# Seeding drone: product brief

**Who and why**
- An agricultural equipment brand, which has it made under contract, sells it through dealers to forestry and restoration crews.
- They sow steep or burnt ground that no tractor reaches.

**What it is**
- A battery multirotor that carries seed in a hopper and scatters it in flight.

**Work**
- 25 kg of seed, grains of 0.5 to 5 mm, in a 33 litre hopper.
- Sows a strip at least 4 m wide from 3 m up.
- 5 minutes in the air from a full load.
- Total lift at least 1.6 times the laden weight, for gusts.
- Shows the seed left while flying.
- Follows terrain, avoids obstacles, holds its track to centimetres and gives the pilot a live view.

**Handling**
- Open: within 3 × 3 m.
- Packed, blades on, without tools: a van floor of 1.2 × 1.4 m.
- At most 40 kg without seed, for two people.
- Must report anything that folds and isn't locked.
- The seed equipment comes off without tools.
- Survives landing on one side at twice its laden weight.
- Washed with a hose (IPX5); seed dust and dressings.

**Must fit**
- The brand's battery: 52.2 V, 15.5 Ah, 6.6 kg, body 252 × 103 × 150 mm, plug overhanging one long side.
- A later spray tank: two spray outlets fitted from the start, fed with water at 1 bar, connections capped while sowing.

**Making and cost**
- 20,000 a year.
- Factory cost at most €4,500 with one battery.
- The maker builds outdoor power equipment. Tools with moving sides are dear there, and formed parts get no hand finishing.

# The design

**What the load asks of the rotors**

I budget 33 kg for the aircraft with its battery. With 25 kg of seed it takes off at 58 kg, or 569 N. Everything that flies is sized from that.

The first choice is the number of rotors. Six in a ring inside 3 m can be 1.0 m across, with 4.7 m² of disc. Four can be 1.5 m, with 7.1 m², and need fewer motors, controllers and hinges. The price is that four can't lose one and fly on. I take four.

The van then limits their size. Rotors of 1.5 m need arms of about 810 mm. Folded back from a hinge 217 mm off the middle, with 77 mm of motor housing beyond the rotor's axis, these make the aircraft 1.34 m long. The folded front blades stand out at 35°, which makes it about 1.39 m wide, so neither side fits in 1.2 m. At 1,270 mm the arms are 665 mm and the folded length is 2 × (665 + 77 − 217) = 1,050 mm. Front and rear discs pass about 35 mm apart in plan and over 100 mm apart in height.

Each rotor lifts 142 N in a laden hover, at 1,650 rpm and 8.4 N·m. A gearbox would allow a smaller motor, but adds wear and a seal in the dust. I use a bought outrunner kit, 90 × 35 mm, of 59 rpm per volt, rated at 9 N·m and 16 N·m peak. The peak gives 270 N a rotor, which is my load case for the arms. Two 6902 bearings carry each shaft.

The hover draws about 120 A. The pack holds 52.2 × 15.5 = 809 Wh and the draw is 6.3 kW, so it lasts 7.7 minutes, or 6.2 with a fifth kept back.

A multirotor this wide turns slowly. I cant each motor 3° about its arm, in the sense that helps: 142 N × sin 3° × 0.96 m adds 7.1 N·m of yaw to the 8.4 N·m of drag torque.

Cost settles the blades. Carbon ones would be stiffer, but at 160,000 a year I mould them in PA6-GF30. I estimate that full thrust pulls 3.6 kN on a blade's eye. On a 16 mm sleeve and 10.8 mm of height that is 21 MPa. The thin neck still needs its own sum, for bending and fatigue. Each blade folds on an M8 bolt between two stamped 7075 plates.

**Arms that pass each other**

Folded, the front and rear arms want the same space beside the body. I set the front hinges at 425 mm above the ground and the rear ones at 529 mm. The hinge pins lean, 6° in front and 3° behind, so that folding takes the front arms down and the rear arms up. Sprung clips on the rails hold them.

The arm is a 40 mm carbon tube with a 2 mm wall, bought cut and drilled. Aluminium of the same size weighs 427 g against 245 g, so carbon saves 0.7 kg over the four. At the root's mouth the moment is 270 N × 587 mm = 158 N·m. Over a section modulus of 2,160 mm³ that is 73 MPa.

At the hinge the moment is 270 × 0.665 = 180 N·m. The tube's axis runs 28 mm from the fold pin and 27 mm from the catch pin, so I count half on each side. On the fold pin, 90 N·m over bushes 42 mm apart is 2.1 kN a bush. A lever hooks the arm to the catch pin and goes 5° past dead centre, a sprung plunger bolts it, and a proximity switch reports it. A freed lever springs open, so an unlocked arm also shows.

**A frame on two levels**

One casting from nose to tail would need a die over 650 mm long, with the hinge seats on two levels. Instead I cast two end trays in A380 and join them with two extruded 20 × 50 mm rails sloping 12.5°. The rails' 9 mm chords take the frames' screws, and their hollows take the cables forward.

Hinge lugs, arm roots, leg sockets and motor bases are die-cast too, with machining only at bores and seats. The motor mount has one section along its 60 mm, so it is extruded, sawn and bored.

The skids are 25 × 2 mm aluminium tube, bent soft and then aged. A landing at twice the weight on one skid, shared evenly, puts 570 N on each of its legs. The worst lever, to the rear knee, is about 126 mm: 72 N·m over 770 mm³ is 93 MPa.

**Seed: hold, weigh, meter, throw**

A hopper in one piece would need a collapsing core or a small mouth. I mould three HDPE pieces with 2.5 mm walls, each leaving its tool in a straight line. The rim is welded to the bin, and ten M4 screws hold the funnel. Holes across the pull are drilled in a jig, which avoids moving sides in the tools.

The hopper stands on three load cells. Its front bar slides under a screw head, and two hand knobs hold the rear. With the battery out and one cable unplugged, hopper and spreader slide back 19 mm and lift out together.

Three ports in the spreader's deck are closed by a turning gate. A standard servo gives 0.88 N·m, and its 24:76 gearing makes 2.8 N·m at the gate, or about 2.6 after friction. A 5 mm grain could still jam a hard edge, so each port closes against a rubber lip. Below, a 195 mm disc turns at 1,300 rpm, a rim speed of 13.3 m/s. The fall from 3 m takes 0.78 s, so a grain without drag would go some 10 m. Small seed will go much less far.

**Wires, water and electronics**

The power board sits in the tail beside the battery plug and the flight computer in the nose. Each speed controller hangs under its arm beside the motor, which keeps the three phase leads short. Supply and signal run inside the tube; their spare length bows there and pays out as the arm folds. Every lead to an arm is plugged, so an arm changes without solder.

Radar in nose and tail, two satellite receivers, stereo cameras and a tilting pilot camera are bought sealed. The shells are PC-ABS V0, moulded in halves that open straight up and down, and close on foam. The two rear arms carry the spray outlets on stalks, with hoses back to capped couplings at the hinges.

**Building it**

Frames and rails come first, then skids, clips, hinge lugs and boards. Arms are built up with motor and controller on the bench and pinned in, and get their guards, stalks and blades there. Shells follow, then hopper and spreader as one, the battery and the lid.

**Check against the brief**

- Payload and hopper: volume met, about 33 litres to the brim. That holds 25 kg of seed from 25 / 33 = 0.76 kg a litre up; flying it waits on the lift below.
- Grain size and 4 m strip: to be tested.
- Flight time: met by the sum, 6.2 minutes with a fifth in reserve. The 120 A leaves only 7% for losses, so it has to be measured in a hover.
- Lift: not met yet. The motors give 4 × 270 / 569 = 1.9, but the structure must bear it: I estimate 130 MPa in the arm root, and peaks near 200 MPa at the front frame's sharp corners, above the 160 MPa that I allow for A380. Even 1.6 times the weight leaves 200 × 1.6 / 1.9 = 168 MPa. Those corners need radii, and thicker walls if that isn't enough, sized by a new stress sum; it may add weight.
- Seed left: load cells fitted, reading in flight to be tested.
- Terrain, obstacles, track and pilot's view: equipment fitted, accuracy to be tested.
- Open size: met, 2.58 × 2.69 m.
- Packed size: met, 1.05 × about 1.26 m, by hand. The front blades meet the rear hinges and must stand out sideways; without them it would be about 0.77 m wide.
- Mass: met, but to be weighed. Adding up pieces and wires, I estimate nearer 35 kg than the 33 kg budgeted. With 60 kg at take-off the flight time falls to 6.2 / (60 / 58)^1.5 = 5.9 minutes, and the motors' lift to 1.8 times the weight.
- Lock report: not met yet. A switch on each arm senses the shut lever, though not its plunger, so a lever that isn't bolted passes as locked. Each arm needs a second switch, on the plunger. The blades have no lock to report; they swing out as they spin up. The buyer has yet to be asked whether the report may leave them out.
- Seed equipment off without tools: met, with two knobs and one plug once the battery is out.
- Hard landing: to be tested. The skid's bends stretch 12.5 / 45 = 28%, which is severe and needs a trial bend.
- IPX5, seed dust and dressings: to be tested.
- Battery: met in size, with a body of 252 × 103 × 150 mm and the plug overhanging one long side. Full thrust draws 350 A for seconds, which the brand must confirm that its pack can give.
- Spray outlets at 1 bar: fitted and capped, flow to be tested.
- Volume: not shown yet. The tooling suits 20,000 a year, but cycle times and cavities must be worked out. I plan no hand finishing of formed parts, only machining, jig drilling and painting.
- Cost: not costed. Parts, tools and assembly must be priced against the €4,500 before release. Moulded blades, castings, extrusions and mostly straight-pull tools serve it.

Two more weak spots are mine. I estimate blade flutter at about 2,660 rpm against 1,650 × √(270 / 142) = 2,275 at full thrust, which is little when hot and wet and wants a spin test. The blades need a stiffer compound that takes up less water, at a higher price, tested hot and soaked. And the arms' supply leads have no fuse but the battery's own, so a fault could burn one. Each arm needs its own on the power board, rated to carry the peak current yet blow before the lead burns.

**What could still bring it down**

The model that follows doesn't have these four changes yet, to frame, locks, blades and leads. All four hold up its release, since any of these faults could drop a loaded aircraft or set it alight.

design.py (build123d, millimetres) builds the pieces and their assembly, and ends with product, the parts list, where each made piece names the folder of its shop programs. Its other words: bodies: what moves as one, the first standing still; joins: how the copies of a body hold; joints: a tree, each at 0 in the pose drawn; flexible: thin and springy; stops: copies that meet at the end of a range; couples: gears, screws, belts and cables; springs: their two ends; order: each copy with the way it comes from, and how far; show: about six seconds of the product at work; bends: pressed aside as the other moves; carries: the load of its use; yearly: how many are made in a year; spec: the ratings, loads, sizes and flows of such a product; drives: what moves each axis; tools: tool points with their payload; balances: it walks, flies, swims or balances; unit: two parts of one bought reducer or screw; harnesses: wires and cables with their ends, holds and runs, cut to length. Part 1 of 4:

FILE: design.py
"""Seeding quadcopter: four folding arms, a 33 litre hopper and a disc spreader. Nose to +x, right side to -y."""
import math
from collections import defaultdict, namedtuple
from functools import cache

from build123d import *


FRONT, REAR = 1, -1
LEFT, RIGHT = 1, -1
BOTH = (1, -1)

# Centre frame
RAIL_Y, RAIL_Z, RAIL_SLOPE = 143, 480, 12.5
RAIL_LENGTH, RAIL_W, RAIL_H = 398, 20, 50
RAIL_WEB, RAIL_CHORD, RAIL_LEAN = 3, 9, 0.6  # its outer face leans with the draft of the ears
RAIL_SCREWS, RAIL_BOLTS, EAR_T = (156, 176), (145, 187), 5  # along the rail from its middle: from below, and from the side into both chords
FRAME_X0, FRAME_X1, EAR_X, DECK_X = 202, 272, 128, 330
FRAME_BELOW, FRAME_ABOVE = 36, 32  # about the arm's axis
FRAME_FLOOR, FRAME_SPAR, CABLE_WAY_D, RAIL_WAY_D = 5, 6.5, 22, 18
PILLARS = [(x, s * 88) for x in (268, 316) for s in BOTH]  # carry both shells
BOARD_X, BOARD_L, BOARD_W, BOARD_LIFT, BOARD_T = 300, 66, 158, 9, 1.6
BOARD_HOLES = [(x, s * 74) for x in (-20, 25) for s in BOTH] + [(-5, 0)]
ARM_PLUG_Y = {"front right": 20, "front left": -20, "rear left": -46, "rear right": 46}  # on the power board
BATTERY_PADS = [(9, y, 5.6) for y in (-19.5, -6.5, 6.5, 19.5)]
RADIO_AT, RADIO_HALF, RADIO_H, INERTIAL_AT, INERTIAL_HALF = (246, -24), 32, 16, (246, 48), 16  # on the front frame's floor
CELL_D, CELL_H, CELL_STUD, CELL_BOSS = 20, 16, 6.5, 20
REAR_CELL_X, REAR_CELL_Z, FRONT_CELL_X = -69, 518.5, 209
REAR_BAR_T, FRONT_BAR_T, FRONT_BAR_W, BAR_SCREW_Y = 8, 12, 23, 60
GUIDE_X, GUIDE_SCREW, GUIDE_POINT, GUIDE_LATCH = -144, 12, 55, 78
BATTERY_X0, BATTERY_X1, BATTERY_HALF, BATTERY_Z0, BATTERY_Z1 = -196, -93, 126, 452, 602
SOCKET_X, SOCKET_Y, PLUG_WELL = 213, 44, (24, 56)

# Landing gear
SKID_D, SKID_FIT, SKID_WALL, SKID_BEND, SKID_Y, SKID_LEAN = 25, 25.2, 2, 45, 206, 8.3  # bent on a mandrel while soft from the quench, then aged to T6
SKID_PATH = [(-241, 481), (-387, 84), (-362, 0), (-241, 0), (-144, 106), (88, 106), (170, 0), (273, 0), (299, 90), (238, 376)]  # x, and up the skid's plane
SOCKET_D, SOCKET_DEPTH, SOCKET_FLANGE, SOCKET_BOLT, SOCKET_PAD = 33, 46, 7, 32, 17.2
SOCKET_SCREWS = [(-22.5, -8), (22.5, -8), (0, -22)]  # along the aircraft, and outboard
SOCKET_PLATE = [(22, 20, 20), (-22, 20, 20), (-31.5, -10, 8), (-14, -28.5, 8), (14, -28.5, 8), (31.5, -10, 8)]

# Arms
ARM_X, ARM_Y, ARM_ANGLE, ARM_LENGTH = 239, 187, 51, 665  # from abreast of the fold pin to the rotor
ARM_Z = {FRONT: 425, REAR: 529}
DIHEDRAL = {FRONT: 0, REAR: 1}
PIN_LEAN = {FRONT: 6, REAR: -3}  # folding takes the front arms down and the rear arms up
MOTOR_CANT = 3
FOLD = 180 - ARM_ANGLE
PIN_OFFSET, PIN_D, BUSH_D = 28, 10, 12
TUBE_D, TUBE_WALL, TUBE_FIT = 40, 2, 40.2
LUG_REACH, LUG_FLANGE, LUG_GAP, LUG_H = 45, 7, 24.6, 31
LUG_SCREWS = [(x, s * 18.5) for x in (-4.5, 7, 41) for s in BOTH]
LOCK_SENSOR = (44, 0)  # behind the shut lever's claw
WINDOW_X, WINDOW_D, WINDOW_TAPER, BUNDLE_D = 17, 26, 12, 11
ROOT_H, ROOT_CHEEK, BULKHEAD_X, TUBE_SEAT, ROOT_END, ROOT_SCREW_X = 23.5, 7, 29, 33, 78, 58
LEVER_PIN, CATCH_PIN, LEVER_SWING, PAST_CENTRE = (25, -60), (9, -55), 41, 5
SAFETY_AT, SAFETY_SEAT, SAFETY_STEM, SAFETY_STROKE = (32, -2), 17.5, 8, 4  # the plunger that bolts the shut lever, from the lever's pin
DOWEL_D, DOWEL_SEAT = 6, 5.97
SPRING_HOOK, SPRING_TIP = (11, -5.4), (12, 8.7, 14.6)
COUPLING_X, COUPLING_PAD, COUPLING_GRIP, COUPLING_STUD = 66, 25.5, 7.95, 12  # where the spray tank's hose joins a rear arm
CLIP_X, CLIP_RISE, CLIP_REACH = {FRONT: 100, REAR: -86}, 38, 79.3
CLIP_HALF, CLIP_BASE, CLIP_T, CLIP_BACK, CLIP_BEND = 16, 4, 0.8, 25, 3.5
CLIP_WRAP, CLIP_FLARE, CLIP_TIP, CLIP_FREE = (120, 50), 45, 6, 2.5  # a jaw lies on the tube between the first two angles from the way out
CLIP_SEAT, CLIP_PITCH, CLIP_HOLE = CLIP_REACH - CLIP_BACK - CLIP_T, 19, 4.5

# Motor pod, about the point where the rotor's axis meets the arm's
MOUNT_HALF, MOUNT_PAD, SHELF_Z, FOOT_Z, FOOT_T = 30, 26.5, 35, -51, 8
KEY_X, PHASE_EXIT = 18, 202
MOTOR_SCREWS = [(a * 9, b * 30) for a in BOTH for b in BOTH]
BEARING_SEAT, BEARING_W, BEARING_Z, PRELOAD_GAP = 27.98, 7, (35, 68), 2  # 6902 with C3 clearance, pressed into 28 N7
SHAFT_GROOVE = (BEARING_Z[0], 1.1, 14.3)  # top, width, diameter: DIN 471
CIRCLIP_ROOM, CIRCLIP_ROOM_DEEP = 24, 5.3  # the circlip's lugs turn in this hole of the shelf, whose rim backs the lower bearing
SHAFT_D, SHAFT_JOURNAL, SHAFT_SEAT = 15, 14.99, 15.025  # ground: g5 in the bearings, so that the wave washer preloads them, r6 in the cap
STATOR_BORE, STATOR_D, STATOR_Z, STATOR_STACK = 38, 90, 46.5, 35
END_TURNS, AIR_GAP = 2.5, 0.4
BELL_D, BELL_Z0, BELL_Z1, FAN_D, CAP_Z = 99, 45.5, 83, 118, 96
BELL_FIT, BELL_LAP, FAN_GAP, FAN_VANES = BELL_D + 0.1, 4.5, 5, 18
BLADE_BOLT_X, HUB_SCREW_Y, PLATE_T, HUB_GAP = 37, 18, 3, 14
BLADE_EYE_D, BLADE_WEB, BLADE_SLEEVE_D, BLADE_WASHER_D = 45, 6.1, 16, 45
BLADE_ROOT_T, BLADE_WASHER_T, BLADE_PAD_T = 10.8, 1, 1.5  # the rubber pad, squeezed 20%, presses the washers on the root
BLADE_FOLD = 97  # to where its neck meets the hub spacer
# Control sections of neck, shoulder and outer blade: from the bolt, chord, thickness, pitch angle, rise
BLADE_ROWS = [(9, 39, 5.9, 0, 0), (25, 44, 5.9, 0, 0), (62, 48, 6.2, 20, 0), (85, 88, 6.2, 17, 4), (171, 88, 6.2, 16, 6), (286, 88, 5.8, 14, 9), (446, 60, 3.8, 8, 10), (598, 42, 2.4, 7, 10)]
GUARD_WALL, GUARD_Z0, GUARD_Z1 = 2.2, -64, 43
# z, x from, x to, half width, corner cut at either end
GUARD_ROWS = [(-80, -18, 16, 20, 6, 6), (-27, -62, 77, 56, 18, 35), (25, -62, 77, 56, 18, 35), (62, -41, 33, 39, 18, 17)]
ESC_X0, ESC_X1, ESC_HALF, ESC_FLOOR, ESC_RIM, ESC_BOARD_Z = -169, -65, 26, -36, -21.6, -26
ESC_SCREWS, ESC_SCREW_Z = (-158, -74), -18
ESC_HEAD, ESC_HEAD_FLOOR, ESC_WALL, ESC_ROOM = [(-57.5, 30), (-45, 43), (-26, 43), (-26, 18, 1), (-31, 18, 1)], -31, 2.2, 21  # half of the case's end inside the guard
ESC_BOARD_HOLES = [(-158, 0)] + [(x, s * y) for x, y in ((-95.5, 15), (-50.5, 6.6)) for s in BOTH]
ESC_PEG_X, ESC_SUMP = -116, (-135, -100)
ESC_PAD, ESC_PAD_Z, GAP_PAD_T = (-90.5, -55.5, -18.5, 18.5), -27.7, 1.5  # the transistors' cans squeeze it by a third
CUSHION_X, CUSHION_T = (-146, -76), 2  # squeezed 20% between controller and tube
SUPPLY_SOCKETS, PHASE_SOCKETS = [(-49, 24.5), (-40, 24.5)], [(-49 + 7 * k, -24.5 - 5 * k) for k in range(3)]
SIGNAL_SOCKETS, SIGNAL_PINS = [(-42.5, 34), (-33.5, 33)], [(a * 1.1, b * 1.1) for a in BOTH for b in BOTH]  # throttle and atomizer
BULLET_H, BULLET_PIN, SIGNAL_H, SIGNAL_PIN = 11, 4, 12, 0.6
STALK_REACH, STALK_EAR, STALK_EAR_T, ATOMIZER_Z = 120, 26, 4, -272
ATOMIZER_GROOVES, FEED_X, FEED_Z, HOSE_D, HOSE_BEND = (6, 32), 92.5, -239, 8, 24
HOSE_PATH = [(12, FOOT_Z + FOOT_T), (12, -56), (22, -74), (14.5, -130), (FEED_X, -190), (FEED_X, ATOMIZER_Z - 9)]  # down the stalk to just above the disc
ELBOW_RISE, ELBOW_REACH = 4, 7
STALK_SCREWS = [(6, -136, 14), (120, -208, 19), (66, -184, 10.5), (82.5, -258, 8)]  # x, z, depth of the pilot hole

# Shells
SHELL_WALL, SHELL_ROUND = 2.2, 9
SEAL_W, SEAL_T, SEAL_GAP, SEAM_GAP, BRIM_Y = 8, 5.6, 4, 1, 160  # foam between shells and frame, squeezed 29%
PEG = (9, 9)  # from a sensor's stud to the peg that keeps its aim
TAIL_SEAM, NOSE_SEAM = 548, 385
TAIL_TOP = [(520, -342, -199, 169, 34, 12), (558, -340, -201, 167, 34, 12), (578, -320, -204, 154, 28, 10)]
TAIL_HUMP = [(525, -338, -203, 74, 8, 8), (591, -324, -207, 56, 8, 8)]
TAIL_TUB = [(462, -320, -204, 140, 24, 8), (496, -337, -201.6, 163, 34, 12), (536, -340.5, -199.9, 167.8, 34, 12), (580, -341, -199.5, 168.4, 34, 12)]
TAIL_ARCH = (-300, 70, 8)  # the recess under the tub: x, half width, depth
NOSE_TOP = [(360, 190, 400, 168, 10, 46), (440, 190, 394, 165, 10, 46), (486, 190, 356, 126, 10, 36)]
NOSE_HUMP = [(362, 194, 414, 72, 8, 22), (470, 194, 408, 64, 8, 22), (520, 194, 398, 54, 8, 20)]
NOSE_TRAY = [(345, 212, 380, 140, 8, 36), (402, 201, 402, 170, 10, 46)]
NOSE_CHIN = [(352, 330, 396, 62, 8, 20), (402, 330, 416.6, 72.8, 8, 22)]
HINGE_NOTCH_X, LEG_NOTCH_Y = 282, 106
RTK_X, RTK_Y, RTK_Z = -241, 136, 596
RADAR_X, TAIL_RADAR_X, CAMERA_X, GROUND_CAMERA_X = 346, -250, 352, 295
PAYLOAD_SOCKET = (236, -88)

# Hopper
HOPPER_X, HOPPER_WALL, HOPPER_CORNER = 69, 2.5, 30
NECK_D, NECK_Z, THROAT_Z, CONE_Z, SEAM_Z, BIN_TOP = 108, 116, 134, 263, 422, 667
FUNNEL_X0, FUNNEL_X1, FUNNEL_HALF = -57, 196, 130
BIN_X0, BIN_X1, BIN_HALF = -84, 240, 133
LAP, LAP_SCREW_Z = 26, 407
REAR_LEDGE, FRONT_LEDGE = REAR_CELL_Z + CELL_H + REAR_BAR_T, ARM_Z[FRONT] + FRAME_ABOVE + CELL_H + FRONT_BAR_T
COLLAR_X0, COLLAR_X1, COLLAR_HALF, COLLAR_TOP = -50, 197, 119, 689.1
RIM_TOP = BIN_TOP + HOPPER_WALL
LID_X, LID_Z, LID_OPEN, LID_TOP, LID_SKIRT, LID_PANEL = -66, 678, 130, 696, 14, 2
LID_PRESSED = LID_OPEN + 0.12  # into its gasket, so that the catch passes the keeper
HINGE_Y, HINGE_HALF, KNUCKLES = 60, 16, (-9, 0, 9)
HASP_X, HASP_Z, HASP_HALF, KEEPER_Z, HASP_OPEN = 212, 692, 9.7, 677, 90
BOX_X, BOX_HALF, BOX_Z0, BOX_Z1 = -118, 40, 200, 346
PORT_D = 50

# Spreader, about the disc's axis
DECK_Z, DECK_T, BASE_Z = 96, 3, 78
DECK = [(-64, -64, 40), (44, -64, 30), (108, -42, 8), (108, 42, 8), (44, 64, 30), (-64, 64, 40)]
DECK_SCREWS = [(x, s * y) for x, y in ((-45, 45), (52, 50)) for s in BOTH]
PORT_R0, PORT_R1, PORT_START, PORT_ANGLE, GATE_TRAVEL = 22, 48, 36, 48, 55
LIP_FREE, LIP_HEEL, LIP_T = 11, 8, 2  # the shut gate's edge stays a granule of 5 mm from the hard deck
MODULE, GATE_TEETH, PINION_TEETH, GATE_Z, GATE_T = 1.5, 76, 24, 92.6, 3
SERVO_X = MODULE * (GATE_TEETH + PINION_TEETH) / 2
SERVO_SCREWS, SERVO_EAR_Z = [(SERVO_X + s * 5, y) for y in (-14, 34) for s in BOTH], 108  # standard servo, 48 x 10
MODULE_SCREWS = [(96, s * 26) for s in BOTH]
SLEEVE_D, SLEEVE_Z0, SLEEVE_Z1, DRIVE_PCD, DRIVE_TOP = 22, 88, 130, 37, 196
DISC_D, DISC_Z, DISC_T, STUD_PCD = 195, 55, 3, 23
WASHER_D, WASHER_BORE, WASHER_T, STUD_HOLE = 34, 6.4, 1.5, 4.2
CIRCLIP_GROOVE = (GATE_Z - 0.1, 1.3, 21)  # top, width, diameter: DIN 471
NECK_LOCK_Z, NECK_PAD = 126, 5.3

COVE, RIB_COVE = 1.1, 0.6  # inside corners of mouldings: half a wall, and less where room is short
TAP_DRILL = {3: 2.5, 4: 3.3, 5: 4.2, 6: 5, 8: 6.8}
CUT, KEEP = Mode.SUBTRACT, Mode.INTERSECT
ACROSS = Plane((0, 0, 0), (1, 0, 0), (0, -1, 0))  # sketches in x and z; heights run toward -y
ALONG = Plane.YZ  # sketches in y and z; heights run along x


def sin(angle):
    return math.sin(math.radians(angle))


def cos(angle):
    return math.cos(math.radians(angle))


def tan(angle):
    return math.tan(math.radians(angle))


def polar(radius, angle):
    return radius * cos(angle), radius * sin(angle)


def spot(place, *point):
    return tuple(round(v, 4) for v in (place * Pos(*point)).position)


def way(place, *direction):
    return tuple(round(v, 6) for v in (place * Pos(*direction)).position - place.position)


def facing(point, normal):
    return Location(Plane(point, z_dir=normal))


# ---------------------------------------------------------------- sketches and features

def rect(x0, x1, y0, y1):
    (x0, x1), (y0, y1) = sorted((x0, x1)), sorted((y0, y1))
    return [(x0, y0), (x1, y0), (x1, y1), (x0, y1)]


def octagon(x0, x1, half, cut0, cut1=None, crown=0):
    """A rectangle with its corners cut at 45 degrees; crown points both ends, for draft across."""
    cut1 = cut1 or cut0
    tip = [(x1 + (half - cut1) * tan(crown), 0)] if crown else []
    heel = [(x0 - (half - cut0) * tan(crown), 0)] if crown else []
    side = [(x1, half - cut1), (x1 - cut1, half), (x0 + cut0, half), (x0, half - cut0)]
    return tip + side + heel + [(x, -y) for x, y in reversed(side)]


def outline(points, radius=0, inset=0):
    """A polygon with rounded corners (a third number is that corner's own radius), drawn inset inside its points."""
    corners = [Vector(p[0], p[1]) for p in points]
    sense = math.copysign(1, sum(a.cross(b).Z for a, b in zip(corners, corners[1:] + corners[:1])))
    arcs = []
    for k, corner in enumerate(corners):
        before, after = (corner - corners[k - 1]).normalized(), (corners[(k + 1) % len(corners)] - corner).normalized()
        turn = sense * math.atan2(before.cross(after).Z, before.dot(after))
        inward = Vector(0, 0, sense).cross(before + after).normalized()
        corner += inward * inset / math.cos(turn / 2)
        r = points[k][2] if len(points[k]) > 2 else radius
        r = max(r - inset * math.copysign(1, turn), 0.3) if r else 0
        run, rise = r * abs(math.tan(turn / 2)), math.copysign(r / math.cos(turn / 2) - r, turn)
        arcs.append((corner - before * run, corner + inward * rise, corner + after * run))
    edges = []
    for arc, following in zip(arcs, arcs[1:] + arcs[:1]):
        if (arc[0] - arc[2]).length > 1e-6:
            edges.append(Edge.make_three_point_arc(*arc))
        edges.append(Edge.make_line(arc[2], following[0]))
    return Face(Wire(edges))


def stack(sections, plane=Plane.XY, mode=Mode.ADD):
    """A ruled loft through (height, sketch) pairs."""
    loft([plane.offset(z) * sketch for z, sketch in sections], ruled=True, mode=mode)


def prism(points, radius, z0, z1, draft=0, plane=Plane.XY, mode=Mode.ADD, inset=0):
    """An outline extruded from z0 to z1, narrowing by the draft angle."""
    if draft:
        stack([(z0, outline(points, radius, inset)), (z1, outline(points, radius, inset + abs(z1 - z0) * tan(draft)))], plane, mode)
    else:
        extrude(plane.offset(z0) * outline(points, radius, inset), z1 - z0, dir=plane.z_dir, mode=mode)


def parted(points, radius, half, draft, plane=Plane.XY, mode=Mode.ADD):
    """An outline extruded to both sides of its parting plane, with draft."""
    stack([(z, outline(points, radius, abs(z) * tan(draft))) for z in (-half, 0, half)], plane, mode)


def turned(profile, place=Location(), mode=Mode.ADD):
    """A profile of (radius, height) revolved about the z of place."""
    add(place * Solid.revolve(ACROSS * outline(profile), 360, Axis.Z), mode=mode)


def post(x, y, d, z0, z1, draft=0, plane=Plane.XY, mode=Mode.ADD):
    """A round boss or hole of diameter d at z0, narrowing toward z1."""
    turned([(0, z0), (d / 2, z0), (d / 2 - abs(z1 - z0) * tan(draft), z1), (0, z1)], Location(plane) * Pos(x, y), mode)


def ring(bore, d, z0, z1, place=Location(), mode=Mode.ADD):
    turned(rect(bore / 2, d / 2, z0, z1), place, mode)


def trim(place):
    """Takes away all that lies on the +z side of place."""
    add(place * Pos(-1000, -1000) * Solid.make_box(2000, 2000, 1000), mode=CUT)


def coves(piece, radius=COVE, where=lambda middle: True):
    """Rounds a moulding's sharp inside corners, all or those whose middles are picked."""
    sides = defaultdict(list)
    for face in piece.faces():
        for edge in face.edges():
            sides[edge].append((face.normal_at(edge @ 0.5), edge % 0.5))
    hollow = [edge for edge, pair in sides.items() if pair[0][0].cross(pair[-1][0]).dot(pair[0][1]) < -sin(5)]
    fillet([edge for edge in hollow if where(edge @ 0.5)], radius)


def hull_core(rows, radius, crown=0):
    heights = [rows[0][0] + radius, *(row[0] for row in rows[1:-1]), rows[-1][0] - radius]
    return [(z, octagon(x0 + radius, x1 - radius, half - radius, cut0, cut1, crown)) for z, (_, x0, x1, half, cut0, cut1) in zip(heights, rows)]


def hull(rows, radius, wall=0, crown=0):
    """A faceted body with all edges rounded; with a wall, the room inside it."""
    with BuildPart() as body:
        stack([(z, outline(points)) for z, points in hull_core(rows, radius, crown)])
        offset(amount=radius - wall, kind=Kind.ARC)
    return body.part


def facet(rows, band, side, height):
    """The place in the middle of one flat of a shell, at a height: z points out, x lies level."""
    (z0, low), (z1, high) = hull_core(rows, SHELL_ROUND)[band:band + 2]
    a, b, c, d = Vector(*low[side - 1], z0), Vector(*low[side], z0), Vector(*high[side - 1], z1), Vector(*high[side], z1)
    normal = (b - a).cross(c - a).normalized()
    middle = (a + b) / 2 + (c + d - a - b) / 2 * (height - z0) / (z1 - z0)
    return Location(Plane(middle + normal * SHELL_ROUND, b - a, normal))


Bore = namedtuple("Bore", "place d depth thread reamed flat chamfer", defaults=(0, False, False, 0))  # z of place points out of the work


def tapped(place, size, length):
    return Bore(place, size, length + 0.6 * size, length)


def drill(bores):
    holes = []
    for bore in bores:
        r = TAP_DRILL[bore.d] / 2 if bore.thread else bore.d / 2
        thread = [(bore.d / 2, -bore.thread), (r, -bore.thread)] if bore.thread else []
        point = 0 if bore.flat else r * tan(31)
        mouth = [(bore.d / 2 + bore.chamfer + 1, 1), (bore.d / 2, -bore.chamfer)] if bore.chamfer else [(bore.d / 2, 1)]
        holes.append(bore.place * Solid.revolve(ACROSS * outline([(0, 1), *mouth, *thread, (r, -bore.depth), (0, -bore.depth - point)]), 360, Axis.Z))
    add(holes, mode=CUT)


def machined(blank, bores):
    with BuildPart() as piece:
        add(blank)
        drill(bores)
    return piece.part


# ---------------------------------------------------------------- the skeleton

def arm_axis(end, side):
    heading = side * (ARM_ANGLE if end == FRONT else 180 - ARM_ANGLE)
    return Pos(end * ARM_X, side * ARM_Y, ARM_Z[end]) * Rot(0, 0, heading) * Rot(0, -DIHEDRAL[end], 0)


def root_place(end, side):
    """On the fold pin; the arm folds about its +z. Two of the four stand on their heads."""
    hand = end * side
    return arm_axis(end, side) * Rot(-hand * PIN_LEAN[end] + (0 if hand > 0 else 180), 0, 0) * Pos(0, PIN_OFFSET)


def lug_place(end, side):
    return root_place(end, side) * Rot(0, 0, -ARM_ANGLE)


def pod_place(end, side):
    return arm_axis(end, side) * Pos(ARM_LENGTH, 0) * Rot(-end * side * MOTOR_CANT, 0, 0)


def rail_place(side):
    return Pos(0, side * RAIL_Y, RAIL_Z) * Rot(0, RAIL_SLOPE, 0)


def rail_height(x):
    return RAIL_Z - x * tan(RAIL_SLOPE)


def rail_flank(z):
    """From the rail's middle to its outer face."""
    return RAIL_W / 2 + z * tan(RAIL_LEAN)


def frame_place(end):
    return Rot(0, 0, 0 if end == FRONT else 180)


def skid_place(side):
    return Pos(0, side * SKID_Y, SKID_D / 2) * Rot(side * SKID_LEAN, 0, 0)


def leg_line(end, side):
    return [Vector(spot(skid_place(side), x, 0, up)) for x, up in SKID_PATH[::-end][:2]]


def leg_plate(end, side):
    """Where a leg's axis meets the frame's underside, with y outboard."""
    top, knee = leg_line(end, side)
    return Pos(top + (knee - top) * (top.Z - ARM_Z[end] + FRAME_BELOW) / (top.Z - knee.Z)) * Rot(0, 0, 0 if side == LEFT else 180)


def leg_socket_place(end, side):
    """At the same point: z runs up the leg, x the way it leans."""
    top, knee = leg_line(end, side)
    up = (top - knee).normalized()
    return Location(Plane(leg_plate(end, side).position, Vector(0, 0, 1) - up * up.Z, up))


def clip_place(end, side):
    """On the rail, with its jaws where the folded arm passes."""
    folded = root_place(end, side) * Rot(0, 0, FOLD) * Pos(0, -PIN_OFFSET)
    (x, _, z), (dx, _, dz) = spot(folded, 0, 0, 0), way(folded, 1, 0, 0)
    z += (CLIP_X[end] - x) * dz / dx + CLIP_REACH * tan(RAIL_LEAN)
    jaws = Pos(CLIP_X[end], side * (RAIL_Y + rail_flank((z - rail_height(CLIP_X[end])) * cos(RAIL_SLOPE))), z) * Rot(-side * RAIL_LEAN, -math.degrees(math.atan(dz / dx)), 0)
    return jaws * Location(Plane((0, 0, 0), (0, side, 0), (-end * side, 0, 0))) * Pos(0, -CLIP_RISE)


def guide_place(side):
    return Location(Plane((GUIDE_X, side * (RAIL_Y - RAIL_W / 2), rail_height(GUIDE_X)), (side, 0, 0), (0, -side, 0)))


DOWN = Rot(180, 0, 0)
SPREADER = Pos(HOPPER_X, 0)
LID_SWING = Pos(LID_X, 0, LID_Z) * Rot(0, -LID_OPEN, 0) * Pos(-LID_X, 0, -LID_Z)
CLIP_SCREWS = [facing((CLIP_BASE, 7, s * CLIP_PITCH / 2), (1, 0, 0)) for s in BOTH]
CLIP_BOLTS = [facing((CLIP_SEAT, CLIP_RISE, s * CLIP_PITCH / 2), (1, 0, 0)) for s in BOTH]
GUIDE_SCREWS = [Pos(s * GUIDE_SCREW, 0, 3) for s in BOTH]


# ---------------------------------------------------------------- centre frame and landing gear

def rail_section(side):
    half_w, half_h = RAIL_W / 2, RAIL_H / 2
    outside = [(-side * half_w, -half_h), (side * rail_flank(-half_h), -half_h), (side * rail_flank(half_h), half_h), (-side * half_w, half_h)][::side]
    return outline(outside, 1.5) - outline(rect(RAIL_WEB - half_w, half_w - RAIL_WEB, RAIL_CHORD - half_h, half_h - RAIL_CHORD), 0.7)


def rail_bolts(end, side):
    heights = [s * (RAIL_H - RAIL_CHORD) / 2 for s in BOTH]
    return [rail_place(side) * facing((end * x, side * rail_flank(z), z), (0, side * cos(RAIL_LEAN), -sin(RAIL_LEAN))) for x in RAIL_BOLTS for z in heights]


def rail_screws(end, side):
    return [rail_place(side) * Pos(end * s, 0, -RAIL_H / 2) * DOWN for s in RAIL_SCREWS]


def rail_bores(side):
    back = rail_place(side).inverse()
    cell = back * Pos(REAR_CELL_X, side * RAIL_Y, REAR_CELL_Z)
    bores = [tapped(back * place, 5, 10.5) for end in BOTH for place in rail_screws(end, side)]
    bores += [tapped(back * place, 5, 13) for end in BOTH for place in rail_bolts(end, side)]
    bores += [Bore(cell * Pos(0, 0, 5), CELL_D + 1, 5, flat=True), tapped(cell, 8, 11)]
    bores += [tapped(back * clip_place(end, side) * place * Pos(0, 0, -CLIP_BASE), 4, 5) for end in BOTH for place in CLIP_SCREWS]
    return bores + [tapped(back * guide_place(side) * place * Pos(0, 0, -3), 3, 4.5) for place in GUIDE_SCREWS]


def side_rail(side):
    with BuildPart() as rail:
        extrude(ALONG * rail_section(side), RAIL_LENGTH / 2, both=True)
        drill(rail_bores(side))
    return rail.part


def make_left_rail():
    return side_rail(LEFT)


def make_right_rail():
    return side_rail(RIGHT)


def boot_place(end, side):
    """Where a rail's axis meets a frame's spar: z points into the frame, and x to the wide side of the gap between them."""
    return Location(Plane((end * FRAME_X0, side * RAIL_Y, rail_height(end * FRAME_X0)), (0, 0, -end), (end, 0, 0))) * Pos(0, 0, 0.6)


def make_rail_boot():
    """Seals a rail's end to the frame, and keeps the cables off the edges of both."""
    r = RAIL_WAY_D / 2
    with BuildPart() as boot:
        prism(rect(-19, 19, -9.6, 9.6), 2, 0, -16, 0.5)
        prism(rect(-15, 15, -6.6, 6.6), 2, -2, -17, -0.5, mode=CUT)
        trim(boot_place(FRONT, LEFT).inverse() * rail_place(LEFT) * facing((RAIL_LENGTH / 2 - 0.5, 0, 0), (-1, 0, 0)))
        post(0, 0, RAIL_WAY_D + 0.3, 0, FRAME_SPAR, 0.5)
        turned([(0, -2), (6.6, -2), (r - 1.3, 0), (r - 1.2, FRAME_SPAR), (0, FRAME_SPAR)], mode=CUT)
    return boot.part


@cache
def end_frame_casting(end):
    """A tray across the aircraft. Its inner wall is the spar that joins the leaning walls of the two hinge lugs; ears seat the rails, a deck takes the board."""
    back, axis = frame_place(end), ARM_Z[end]
    z0, z1 = axis - FRAME_BELOW, axis + FRAME_ABOVE
    floor = z0 + FRAME_FLOOR
    under_rail = lambda x: rail_height(end * x) - RAIL_H / 2 / cos(RAIL_SLOPE)
    inner0, inner1 = (150.5, 154.5) if end == FRONT else (152.6, 153.2)
    boss_draft, boss_wall = (3, 2.6) if end == FRONT else (1, 3.6)  # the dies shut on each other across the wide hollow in front
    with BuildPart() as ears:
        for s in BOTH:
            prism(rect(EAR_X - 1, FRAME_X0 + 4, s * 134.5, s * 175), 0, z0 - 20, z1 + 30, 1)
        rise = end * (FRAME_X0 - EAR_X + 5) * tan(RAIL_SLOPE)
        crest = [(x, under_rail(x) + RAIL_H + 4) for x in (FRAME_X0 - 6, EAR_X - 5)]
        prism([(EAR_X - 5, z0 + rise), (FRAME_X0, z0), (FRAME_X1, z0), (FRAME_X1, z1 - 2), (FRAME_X0, z1 - 2), *crest], 0, -180, 180, 0, ACROSS, KEEP)
        for s in BOTH:
            seat = [(-s * RAIL_W, -RAIL_H / 2), *((s * rail_flank(z), z) for z in (-RAIL_H / 2, RAIL_H)), (-s * RAIL_W, RAIL_H)]
            prism(seat, 0, end * 90, end * 230, 0, Plane(back * rail_place(s) * Location(ALONG)), CUT)
    with BuildPart() as pockets:
        for s in BOTH:
            prism(rect(EAR_X + 3, FRAME_X0, s * 137.4, s * 153), 3, z0 - 1, z0 + 40, 1)
        prism([(90, under_rail(90) - 6 / cos(RAIL_SLOPE)), (230, under_rail(230) - 6 / cos(RAIL_SLOPE)), (230, 300), (90, 300)], 0, -180, 180, 0, ACROSS, KEEP)
    with BuildPart() as frame:
        prism(rect(FRAME_X0, FRAME_X1, -175, 175), 0, z0, z1, 1)
        prism(both_sides([(FRAME_X1 - 10, LEG_NOTCH_Y + 1), (HINGE_NOTCH_X - 2, LEG_NOTCH_Y + 1, 2), (HINGE_NOTCH_X - 2, 97, 2), (DECK_X, 97, 8)]), 0, z0, floor, 2)
        add(ears.part)
        for s in BOTH:
            trim(back * lug_place(end, s) * facing((0, -LUG_REACH, 0), (0, 1, 0)))
        stack([(floor, outline(rect(FRAME_X0 + FRAME_SPAR, FRAME_X1 - 5, -inner0, inner0), 2)), (z1, outline(rect(FRAME_X0 + FRAME_SPAR - 0.8, FRAME_X1 - 3.8, -inner1, inner1), 3))], mode=CUT)
        if end == FRONT:
            add(pockets.part, mode=CUT)
        prism(rect(FRAME_X1 - 12, FRAME_X1 + 8, -81, 81), 0, floor + 2, z1 + 1, -1.5, mode=CUT)
        for s in BOTH:
            prism(rect(268, 316, s * 86, s * 90), 0, z0, z0 + 34, 1.5)
        post(*(PAYLOAD_SOCKET if end == FRONT else (-TAIL_RADAR_X, 0)), 18, floor + 1, z0 - 1, 5, mode=CUT)  # cable way through the floor
        bosses = [(FRONT_CELL_X, 0, CELL_BOSS)] if end == FRONT else [(SOCKET_X - 4, s * SOCKET_Y, 9) for s in BOTH]
        for x, y in PILLARS:
            post(x, y, 9.3, z0, z1, 0.55)
        for x, y, r in bosses:  # hollow toward the aircraft's middle
            prism([(FRAME_X0 + 2, y - r), (x + r, y - r, 7), (x + r, y + r, 7), (FRAME_X0 + 2, y + r)], 0, z0, z1, 1)
            prism(rect(FRAME_X0 - 8, x + r, y - r, y + r), 7, z0, z1 - 7, boss_draft, mode=CUT, inset=boss_wall)
        for x, y in BOARD_HOLES:
            post(BOARD_X + x, y, 7.5, z0, z0 + BOARD_LIFT, 3)
    return frame.part


RADIO, INERTIAL = (Pos(*at, ARM_Z[FRONT] - FRAME_BELOW + FRAME_FLOOR) for at in (RADIO_AT, INERTIAL_AT))
MODULE_FEET = [place * Pos(0, s * (half + 4)) for place, half in ((RADIO, RADIO_HALF), (INERTIAL, INERTIAL_HALF)) for s in BOTH]
CELL_LEAD = facing((FRONT_CELL_X + CELL_BOSS - 0.2, 0, ARM_Z[FRONT] + 7), (cos(1), 0, sin(1)))


def end_frame_bores(end):
    back, z0, z1 = frame_place(end), ARM_Z[end] - FRAME_BELOW, ARM_Z[end] + FRAME_ABOVE
    bores = []
    for s in BOTH:
        wall = lambda x, z: back * lug_place(end, s) * facing((x, -LUG_REACH, z), (0, 1, 0))
        bores += [Bore(wall(WINDOW_X, 0), CABLE_WAY_D, 8), Bore(back * boot_place(end, s) * DOWN, RAIL_WAY_D, 7), tapped(wall(*LOCK_SENSOR), 5, 10.5), *(tapped(wall(x, z), 6, 11.5) for x, z in LUG_SCREWS)]
    bores += [Bore(back * place * Pos(0, 0, 6.1), 5.5, 8) for s in BOTH for place in rail_screws(end, s)]
    for s in BOTH:
        outside = Plane(back * lug_place(end, s) * facing((0, -LUG_REACH, 0), (0, 1, 0)))
        for seat in (back * place * Pos(0, 0, EAR_T) for place in rail_bolts(end, s)):
            depth = -outside.to_local_coords(seat.position).Z
            bores += [Bore(seat * Pos(0, 0, depth), 11, depth, flat=True, chamfer=0.5), Bore(seat, 5.3, EAR_T + 1)]
    bores += [Bore(back * leg_plate(end, s) * Pos(x, y) * DOWN, 5.5, FRAME_FLOOR + 1) for s in BOTH for x, y in SOCKET_SCREWS]
    bores += [tapped(place, 4, 10) for x, y in PILLARS for place in (Pos(x, y, z1), Pos(x, y, z0) * DOWN)]
    bores += [tapped(Pos(BOARD_X + x, y, z0 + BOARD_LIFT), 3, BOARD_LIFT + 1.5) for x, y in BOARD_HOLES]
    if end == FRONT:
        return bores + [tapped(Pos(FRONT_CELL_X, 0, z1), 8, 10), Bore(CELL_LEAD * Pos(0, 0, -0.5), 7, 5), *(tapped(place, 3, FRAME_FLOOR + 1.5) for place in MODULE_FEET)]
    return bores + [tapped(Pos(SOCKET_X - 4, s * SOCKET_Y, z1), 4, 10) for s in BOTH]


def make_front_frame():
    return machined(end_frame_casting(FRONT), end_frame_bores(FRONT))


def make_rear_frame():
    return machined(end_frame_casting(REAR), end_frame_bores(REAR))


def leg_bolt(end, side):
    """The middle of the bolt through socket and leg; z is square to the skid's plane."""
    return facing(spot(leg_socket_place(end, side), 0, 0, -SOCKET_BOLT), way(skid_place(side), 0, side, 0))


def skid_bores():
    return [Bore(skid_place(LEFT).inverse() * leg_bolt(end, LEFT) * Pos(0, 0, SKID_D / 2), 5.2, SKID_D + 1) for end in BOTH]


def make_skid():
    with BuildPart() as skid:
        with BuildLine(ACROSS) as path:
            FilletPolyline(*SKID_PATH, radius=SKID_BEND)
        with BuildSketch(Plane(path.wire() @ 0, z_dir=path.wire() % 0)):
            Circle(SKID_D / 2)
            Circle(SKID_D / 2 - SKID_WALL, mode=CUT)
        sweep(path=path.wire())
        drill(skid_bores())
    return skid.part


def leg_socket_casting(end, side):
    seat = leg_socket_place(end, side).inverse() * leg_plate(end, side)
    across = way(leg_socket_place(end, side).inverse() * leg_bolt(end, side), 0, 0, 1)
    pad = SOCKET_PAD + (20 + SOCKET_BOLT) * tan(0.55)
    with BuildPart() as socket:
        prism([(*spot(seat, x, y, 0)[:2], r) for x, y, r in SOCKET_PLATE], 0, 20, -24, 1, inset=-0.4)
        trim(seat * Pos(0, 0, -SOCKET_FLANGE) * DOWN)
        trim(facing((23.5, 0, 0), (cos(1), 0, -sin(1))))  # flat for the gate
        post(0, 0, SOCKET_D + 1.5, 20, -SOCKET_DEPTH, 1)
        prism(rect(-pad, pad, -6, 6), 1.2, 20, -SOCKET_DEPTH, 0.55, Plane((0, 0, 0), across[:2], (0, 0, 1)))
        trim(seat)
        post(0, 0, SKID_D - 0.8, -SOCKET_DEPTH, 20, 1, mode=CUT)
    return socket.part


def leg_socket_bores(end, side):
    seat = leg_socket_place(end, side).inverse() * leg_plate(end, side)
    bolt = leg_socket_place(end, side).inverse() * leg_bolt(end, side)
    return [Bore(seat * Pos(x, y), 5, SOCKET_FLANGE + 3, SOCKET_FLANGE + 1.6) for x, y in SOCKET_SCREWS] + [Bore(bolt * Pos(0, 0, SOCKET_PAD), 5.2, 2 * SOCKET_PAD + 1)]


def leg_socket(end, side):
    with BuildPart() as socket:
        add(leg_socket_casting(end, side))
        r = SKID_FIT / 2
        turned([(0, 20), (r, 20), (r, 0.6 - SOCKET_DEPTH), (r + 0.6, -SOCKET_DEPTH), (0, -SOCKET_DEPTH)], mode=CUT)
        drill(leg_socket_bores(end, side))
    return socket.part


def make_front_left_socket():
    return leg_socket(FRONT, LEFT)


def make_front_right_socket():
    return leg_socket(FRONT, RIGHT)


def make_rear_left_socket():
    return leg_socket(REAR, LEFT)


def make_rear_right_socket():
    return leg_socket(REAR, RIGHT)


def arm_clip_moulding():
    """A ribbed bracket that carries the clip's spring; x points away from the rail."""
    back, low, high = CLIP_SEAT - CLIP_BASE, CLIP_RISE - 11, CLIP_RISE + 9
    with BuildPart() as clip:
        parted([(0, -18, 1), (CLIP_BASE, -18, 1), (CLIP_BASE, 15, 2), (CLIP_SEAT, low, 1), (CLIP_SEAT, high, 1), (back, high, 1), (back, low + 2.5, 2), (0, 17.5, 1)], 0, CLIP_HALF, 0.55)
        parted([(1, -16), (CLIP_BASE - 1, -16), (CLIP_SEAT - 2.5, low - 5), (CLIP_SEAT - 2.5, high - 1), (back + 1, high - 1), (1, 16)], 0, 1.4, 2)
        split(bisect_by=Plane.XY)
        coves(clip)
        mirror(about=Plane.XY)
    return clip.part


def arm_clip_holes(places):
    with BuildPart() as holes:
        for place in places:
            post(0, 0, CLIP_HOLE, -CLIP_BASE - 2, 2, 0, Plane(place))
    return holes.part


def make_arm_clip():
    with BuildPart() as clip:
        add(arm_clip_moulding())
        add(arm_clip_holes(CLIP_SCREWS + CLIP_BOLTS), mode=CUT)
    return clip.part


def clip_bends():
    """One jaw, from the middle of the back outward: the flat before each bend, its inside radius, and its angle toward the tube."""
    heel, mouth = CLIP_WRAP
    (x, y), turn = polar(TUBE_D / 2, heel), 180 - heel
    leg = (CLIP_BACK + x - CLIP_BEND * (1 - cos(turn))) / sin(turn)
    return [(y - leg * cos(turn) - CLIP_BEND * sin(turn), CLIP_BEND, turn), (leg, TUBE_D / 2, heel - mouth), (1, CLIP_BEND, mouth - 90 - CLIP_FLARE)]


def make_clip_spring():
    """Each jaw gives 6 mm; they let the folded arm go at 70 N, 8 N m about its pin."""
    with BuildPart() as spring:
        with BuildLine() as path:
            at, along = Vector(-CLIP_BACK - CLIP_T / 2, 0), Vector(0, 1)
            for flat, radius, angle in clip_bends():
                bend = JernArc(Line(at, at + flat * along) @ 1, along, radius + CLIP_T / 2, -angle)
                at, along = bend @ 1, bend % 1
            Line(at, at + CLIP_TIP * along)
        with BuildSketch(Plane((-CLIP_BACK - CLIP_T / 2, 0, 0), (1, 0, 0), (0, 1, 0))):
            Rectangle(CLIP_T, 2 * CLIP_HALF)
        sweep(path=path.wire())
        fillet(spring.edges().filter_by(lambda edge: abs(edge.length - CLIP_T) < 0.01).group_by(Axis.X)[-1], CLIP_BEND)
        mirror(about=Plane.XZ)
        for s in BOTH:
            post(0, s * CLIP_PITCH / 2, CLIP_HOLE, -CLIP_BACK - 2, -CLIP_BACK + 1, 0, Plane.YZ, CUT)
    return spring.part


def make_battery_guide():
    """A tray on the rail's inner face, y up: a ledge below, and a pointed rib that finds the pack's groove from 12 mm off.
    The springy loop round the rib clicks over the square top of the pack's lug, and lets go only when its tab is pushed outward."""
    low = BATTERY_Z0 - rail_height(GUIDE_X)
    mirrored = lambda half: half + [(-x, *rest) for x, *rest in reversed(half)]
    plate = rect(-22, 22, low - 3, GUIDE_LATCH + 26)
    with BuildPart() as guide:
        prism(plate, 3, 0, 3, inset=-2 * COVE)
        prism(rect(-19, 19, low - 2.7, low), 0, 2, 22, 0.5)
        prism(mirrored([(5.5, low - 1), (5.5, 28), (0.9, GUIDE_POINT)]), 0, 2, 12, 1)
        for s in BOTH:
            stack([(2, outline(rect(s * 19.5, s * 21.5, low + 3, 26))), (6.8, outline(rect(s * 19.6, s * 21.4, low + 3.1, 12)))])
        coves(guide)
        prism(mirrored([(3, low + 2), (3, 28), (0.8, 41)]), 0, 3, 12, -1, mode=CUT)
        coves(guide, RIB_COVE, lambda p: abs(p.X) < 4)
        prism(plate, 3, 0, 22, 1, mode=KEEP)
        prism(mirrored([(9, GUIDE_LATCH, 1), (9, 29, 0.8), (6.8, 29, 0.8), (2.5, GUIDE_POINT + 2, 1)]), 0, 0, 3, -1, mode=CUT)
        prism([(GUIDE_POINT + 1, 3.5), (GUIDE_POINT + 1, 13), (42, 13)], 0, -8, 8, 0, ALONG, CUT)
        for place in GUIDE_SCREWS:
            post(0, 0, 3.4, 1, -4, 0, Plane(place), CUT)
    return guide.part


# ---------------------------------------------------------------- arm hinge

def hinge_lug_casting():
    """Flange and two cheeks; it leaves the die along y."""
    wall = Plane((0, -LUG_REACH, 0), (1, 0, 0), (0, 1, 0))
    with BuildPart() as lug:
        prism([(-16, -LUG_REACH), (57, -LUG_REACH), (56.3, -22, 7), (-14.4, 27, 14)], 0, -LUG_H - 1, LUG_H + 1)
        prism(rect(-30, 80, -LUG_H - 0.8, LUG_H + 0.8), 0, 0, 70, 1, wall, KEEP)
        prism(rect(-30, 80, 1.5 - LUG_GAP, LUG_GAP - 1.5), 0, LUG_FLANGE, 70, -1, wall, CUT)
        post(WINDOW_X, 0, WINDOW_D, 0, LUG_FLANGE + 1, WINDOW_TAPER, wall, CUT)
    return lug.part


def hinge_lug_bores():
    catch = spot(Rot(0, 0, ARM_ANGLE), *CATCH_PIN, LUG_H + 0.5)
    bores = [Bore(Pos(0, 0, LUG_H), PIN_D, 2 * LUG_H + 3, reamed=True), Bore(Pos(catch), DOWEL_SEAT, 2 * LUG_H + 4, reamed=True)]
    return bores + [Bore(facing((x, -LUG_REACH, z), (0, -1, 0)), 7.5 if (x, z) == LOCK_SENSOR else 6.4, LUG_FLANGE + 1) for x, z in [*LUG_SCREWS, LOCK_SENSOR]]


def make_hinge_lug():
    with BuildPart() as lug:
        add(hinge_lug_casting())
        prism(rect(-30, 80, LUG_FLANGE - LUG_REACH, 30), 0, -LUG_GAP, LUG_GAP, mode=CUT)
        drill(hinge_lug_bores())
    return lug.part


def make_hinge_grommet():
    """A cone, shut in between the lug's window and the frame's wall; its flared neck lines the cable way through that wall."""
    r, big, neck = BUNDLE_D / 2, WINDOW_D / 2, CABLE_WAY_D / 2 - 0.1
    with BuildPart() as grommet:
        turned([(big, 0), (neck, 0), (neck - 0.15, -8), (neck - 1.3, -8), (neck - 2, 0), (r, 3), (r, LUG_FLANGE - 3), (r + 2.5, LUG_FLANGE),
                (big + 0.3 - LUG_FLANGE * tan(WINDOW_TAPER), LUG_FLANGE), (big - 0.04, 1.6)])
    return grommet.part


ROOT_AXIS = Location(ALONG) * Pos(-PIN_OFFSET, 0)
SAFETY = Pos(*LEVER_PIN) * Pos(*SAFETY_AT, -SAFETY_SEAT) * Rot(0, -1, 0) * DOWN
COUPLING = Location(Plane((COUPLING_X, COUPLING_PAD - PIN_OFFSET, 0), (cos(1), -sin(1), 0), (sin(1), cos(1), 0)))
COUPLING_SEAT = COUPLING * Pos(0, 0, -COUPLING_GRIP) * DOWN

def arm_root_casting():
    """A bulkhead with the tube's sleeve on one side and two cheeks on the other; it parts at the bulkhead."""
    high = ROOT_H + 1.2
    with BuildPart() as root:
        prism([(TUBE_SEAT, 15.2), (-25.5, 13.8, 14), (12, -47, 3), (12.1, -61, 1), (19, -68, 5), (TUBE_SEAT, -68.5)], 0, -high, high)
        prism(rect(-90, 30, -high, high), 0, TUBE_SEAT, -20, 1, ALONG, KEEP)
        prism(rect(-90, 30, ROOT_CHEEK - ROOT_H, ROOT_H - ROOT_CHEEK), 0, BULKHEAD_X, -20, -1, ALONG, CUT)
        prism(rect(-90, -52.6, 0.3 + ROOT_CHEEK - ROOT_H, ROOT_H - ROOT_CHEEK - 0.3), 0, TUBE_SEAT + 1, BULKHEAD_X - 1, -2, ALONG, CUT)
        post(0, 0, 48, TUBE_SEAT, ROOT_END, 1, Plane(ROOT_AXIS))
        for s in BOTH:
            stack([(TUBE_SEAT, outline(rect(-12, 10, s * 10, s * 14))), (ROOT_END - 14, outline(rect(-11.2, -8.6, s * 10.8, s * 13.2)))], ALONG)
        x, y, z = SAFETY.position
        z -= (x - TUBE_SEAT) * tan(1)
        prism([(y - 6, z, 1), (-42.5, z), (-46, z + 5), (y + 8, z + 5, 2), (y + 6, -9.9, 1), (y - 6, -9.9, 1)], 0, TUBE_SEAT, x + 7, 1, ALONG)
        prism(rect(18 - PIN_OFFSET, COUPLING_PAD - PIN_OFFSET + (COUPLING_X - TUBE_SEAT) * tan(1), -8.5, 8.5), 1, TUBE_SEAT, ROOT_END - 2, 1, ALONG)
        post(0, 0, TUBE_D - 0.8, ROOT_END, TUBE_SEAT, 1, Plane(ROOT_AXIS), CUT)
        post(0, 0, 33, BULKHEAD_X - 0.01, TUBE_SEAT + 1, 15, Plane(ROOT_AXIS), CUT)
    return root.part


def arm_root_bores():
    bores = [Bore(Pos(0, 0, ROOT_H), BUSH_D, 2 * ROOT_H + 3, reamed=True), Bore(Pos(*LEVER_PIN, ROOT_H), DOWEL_SEAT, 2 * ROOT_H + 3, reamed=True)]
    bores += [tapped(SAFETY, 6, SAFETY_STEM + 2), Bore(COUPLING, 10.4, 10)]
    return bores + [tapped(Pos(ROOT_SCREW_X, -PIN_OFFSET) * turn * Pos(0, 0, ROOT_H), 4, 6) for turn in (Location(), DOWN)]


def make_arm_root():
    r = TUBE_FIT / 2
    with BuildPart() as root:
        add(arm_root_casting())
        for turn in (Location(), DOWN):
            trim(turn * Pos(0, 0, ROOT_H))
        turned([(0, TUBE_SEAT), (r, TUBE_SEAT), (r, ROOT_END - 0.6), (r + 0.6, ROOT_END), (0, ROOT_END)], ROOT_AXIS, CUT)
        drill(arm_root_bores())
    return root.part


def lock_lever_casting():
    """About its pin: the claw reaches behind the lug's catch pin, the handle lies on the tube. A ramp lifts the safety plunger, which then drops into its hole."""
    shape = [(-5, -6.5, 5), (13, -8.5, 4), (36, -7, 5), (44, 0, 10), (56, 0.5, 10), (68, 5, 6), (84, 4, 6), (98, -4, 2), (101, 0, 2), (87, 9, 6), (74, 12, 2), (66, 12, 2), (56, 6.5, 3),
             (-3, 6.5, 1.5), (-8, 16, 4), (-19, 16, 4), (-23.8, 12, 4), (-26.2, 1, 2.5), (-20.6, 0.2, 1), (-18.6, 9.2, 1.2), (-11, 8.4, 2), (-7, 2, 3)]
    with BuildPart() as lever:
        parted(shape, 0, 9, 1.5)
        for s in BOTH:
            post(0, 0, 9.4, s * 8, s * 16.2, 2)
            post(0, 0, 5.4, s * 16.2, 0, 1.5, mode=CUT)
            prism(rect(6.2, 24, -2.8, 3.4), 1, s * 9, s * 1.5, 3, mode=CUT)
        x, y = SAFETY_AT
        prism(rect(x - 5.5, x + 4.5, -3.8, 3.4), 1, 9, -1, 3, mode=CUT)
        prism(rect(-3, 3, -2, 9), 0, 0, -6, -12, Plane(Pos(x, y + 3.3, -9) * Rot(38, 0, 0)), CUT)
    return lever.part


def lock_screw_place():
    """On the top of the hardened set screw that takes the play out of the lock. Its flat point bears on the catch pin, past dead centre; it is set so that the handle opens at 20 to 30 N."""
    x, y = (a - b for a, b in zip(CATCH_PIN, LEVER_PIN))
    return facing((x, y, 0), polar(1, math.degrees(math.atan2(y, x)) + PAST_CENTRE)) * Pos(0, 0, DOWEL_D / 2 + 6)


def lock_lever_bores():
    return [Bore(Pos(0, 0, 16.2), DOWEL_D + 0.1, 34), Bore(Pos(*SPRING_HOOK, 9), 1.2, 5), Bore(Pos(*SAFETY_AT, -9) * DOWN, 5, 4.2), tapped(lock_screw_place(), 5, 7.5)]


def make_lock_lever():
    return machined(lock_lever_casting(), lock_lever_bores())


def make_lock_spring():
    """Three and a half turns round the lever's hub, wound up 60 degrees when shut: one leg on the bulkhead, the other hooked into the lever.
    It holds a freed lever open, so that the arm swings home past the claw and an unlocked arm shows."""
    (x, y), r = SPRING_HOOK, -SPRING_HOOK[1]
    with BuildPart() as spring:
        with BuildLine() as path:
            FilletPolyline((x, y, 5), (x, y, 10), (0, y, 10), radius=1.5)
            turns = [(*polar(r, -90 - 30 * k), 10 + 0.11 * k) for k in range(43)]
            Spline(*turns, tangents=((-1, 0, 0), (1, 0, 0)), tangent_scalars=(1, 1))
            TangentArc(turns[-1], (*SPRING_TIP[:2], turns[-1][2]), tangent=(1, 0, 0))
        with BuildSketch(Plane((x, y, 5))):
            Circle(0.5)
        sweep(path=path.wire())
    return spring.part


def fold_pin_profile():
    r, top, groove = PIN_D / 2 - 0.02, LUG_H + 0.2, -LUG_H - 0.2
    return [(0, top + 3), (7, top + 3), (8, top + 2), (8, top), (r, top), (r, groove), (4.5, groove), (4.5, groove - 1.15), (r, groove - 1.15), (r, groove - 3.2), (r - 0.8, groove - 4), (0, groove - 4)]


def make_fold_pin():
    with BuildPart() as pin:
        turned(fold_pin_profile())
    return pin.part


def make_fold_bush():
    with BuildPart() as bush:
        ring(PIN_D + 0.04, BUSH_D, -6, 0)
        ring(PIN_D + 0.04, 18, 0, 1)
    return bush.part


def make_arm_tube():
    with BuildPart() as tube:
        ring(TUBE_D - 2 * TUBE_WALL, TUBE_D, TUBE_SEAT - ARM_LENGTH, MOUNT_HALF, Location(ALONG))
        for s in BOTH:
            post(s * KEY_X, 0, 5.2, -25, 25, 0, ACROSS, CUT)
        x = ROOT_SCREW_X - ARM_LENGTH
        prism(rect(x - 2.1, x + 2.1, -4.5, 4.5), 2, -25, 25, mode=CUT)
        post(ESC_PEG_X, 0, 5.2, 0, 25, mode=CUT)
        for s in BOTH:
            post(0, 0, 10.4, 0, -12, 0, Plane(pod_place(REAR, s).inverse() * root_place(REAR, s) * COUPLING), CUT)
    return tube.part


# ---------------------------------------------------------------- motor pod and rotor

def motor_mount_section():
    with BuildSketch() as section:
        Circle(TUBE_D / 2 + 3.5)
        add(outline(rect(-MOUNT_PAD, MOUNT_PAD, -6.5, 6.5), 1))
        add(outline(rect(-36, 36, SHELF_Z - 5, SHELF_Z), 1))
        add(outline(rect(-25, 25, FOOT_Z, FOOT_Z + FOOT_T), 1))
        add(outline(rect(-16.5, 16.5, FOOT_Z + 1, SHELF_Z - 1)))
        add(outline(rect(-13, 13, FOOT_Z + FOOT_T, SHELF_Z - 5), 2) - Face(Wire.make_circle(TUBE_D / 2 + 3.5)), mode=CUT)
        Circle(TUBE_FIT / 2 - 0.7, mode=CUT)  # stock for boring
    return section.face()


def stalk_turn(side):
    """From the pod's axes to the stalk's, which reaches straight toward the aircraft's middle."""
    return Rot(0, 0, side * (90 + ARM_ANGLE))


def motor_mount_bores():
    bores = [Bore(Pos(x, y, SHELF_Z), 5.5, 6) for x, y in MOTOR_SCREWS] + [Bore(Pos(0, 0, SHELF_Z), CIRCLIP_ROOM, CIRCLIP_ROOM_DEEP, flat=True)]
    bores += [tapped(facing((a * KEY_X, b * MOUNT_PAD, 0), (0, b, 0)), 5, 10) for a in BOTH for b in BOTH]
    bores += [tapped(stalk_turn(a) * Pos(0, b * STALK_EAR, FOOT_Z) * DOWN, 4, FOOT_T + 2) for a in BOTH for b in BOTH]
    bores += [Bore(stalk_turn(s) * Pos(HOSE_PATH[0][0], 0, FOOT_Z) * DOWN, HOSE_D + 0.5, FOOT_T + 1) for s in BOTH]
    return bores + [tapped(Pos(0, 0, FOOT_Z) * DOWN, 8, FOOT_T + 3)]


def make_motor_mount():
    with BuildPart() as mount:
        extrude(ALONG * motor_mount_section(), MOUNT_HALF, both=True)
        r = TUBE_FIT / 2
        turned([(0, MOUNT_HALF), (r, MOUNT_HALF), (r, 0.6 - MOUNT_HALF), (r + 0.6, -MOUNT_HALF), (0, -MOUNT_HALF)], Location(ALONG), CUT)
        drill(motor_mount_bores())
        drill([Bore(Pos(0, 0, SHELF_Z), CIRCLIP_ROOM, CIRCLIP_ROOM_DEEP)])  # the point of the shelf's drill dimples the boss under it
    return mount.part


def motor_base_casting():
    z = SHELF_Z
    with BuildPart() as base:
        turned([(13.4, z), (38, z), (37.8, z + 7), (35.1, z + 7), (34.9, z + 4, 1), (21, z + 4, 1), (20.7, STATOR_Z), (20, STATOR_Z), (19.4, z + 42), (12, z + 42), (12.1, z + 40), (12.7, z + 40)])
        for x, y in MOTOR_SCREWS:
            post(x, y, 10.5, z + 2, z + 8, 2)
            post(x, y, 3.7, z, z + 8, 2, mode=CUT)
        prism(rect(29, 45, -10, 10), 4, z - 1, z + 12, -2, Plane.XY.rotated((0, 0, PHASE_EXIT)), CUT)  # for the phase leads
    return base.part


def motor_base_bores():
    return [tapped(Pos(x, y, SHELF_Z) * DOWN, 5, 10) for x, y in MOTOR_SCREWS]


def make_motor_base():
    z = SHELF_Z
    with BuildPart() as base:
        add(motor_base_casting())
        r, top = BEARING_SEAT / 2, BEARING_Z[1] + BEARING_W
        turned([(0, z), (r + 0.4, z), (r, z + 0.4), (r, top), (0, top)], mode=CUT)  # 28 N7, for two 6902 bearings
        ring(STATOR_BORE, 44, STATOR_Z, z + 43, mode=CUT)
        drill(motor_base_bores())
    return base.part


def make_bearing_spacer():
    with BuildPart() as spacer:
        ring(24, 27, 0, BEARING_Z[1] - BEARING_Z[0] - BEARING_W)
    return spacer.part


def make_stator():
    """Cooling air rises through the slots between its 24 coils."""
    with BuildPart() as stator:
        ring(STATOR_BORE + 0.1, 62, STATOR_Z, STATOR_Z + STATOR_STACK)
        ring(STATOR_D - 3, STATOR_D, STATOR_Z, STATOR_Z + STATOR_STACK)
        with BuildSketch(Plane.XY.offset(STATOR_Z - END_TURNS)):
            with PolarLocations(37, 24):
                Rectangle(14, 6.6)
        extrude(amount=STATOR_STACK + 2 * END_TURNS)
        prism(rect(36, 43, -7.5, 7.5), 3, SHELF_Z + 3, STATOR_Z, 0, Plane.XY.rotated((0, 0, PHASE_EXIT)))  # boot of the three leads
    return stator.part


def make_magnet_ring():
    r = STATOR_D / 2 + AIR_GAP
    with BuildPart() as bell:
        turned([(r, BELL_Z0), (BELL_D / 2 - 1, BELL_Z0), (BELL_D / 2, BELL_Z0 + 1), (BELL_D / 2, BELL_Z1 - 0.4), (BELL_D / 2 - 0.4, BELL_Z1), (r, BELL_Z1)])
    return bell.part


CAP_HUB_Z = BEARING_Z[1] + BEARING_W + PRELOAD_GAP
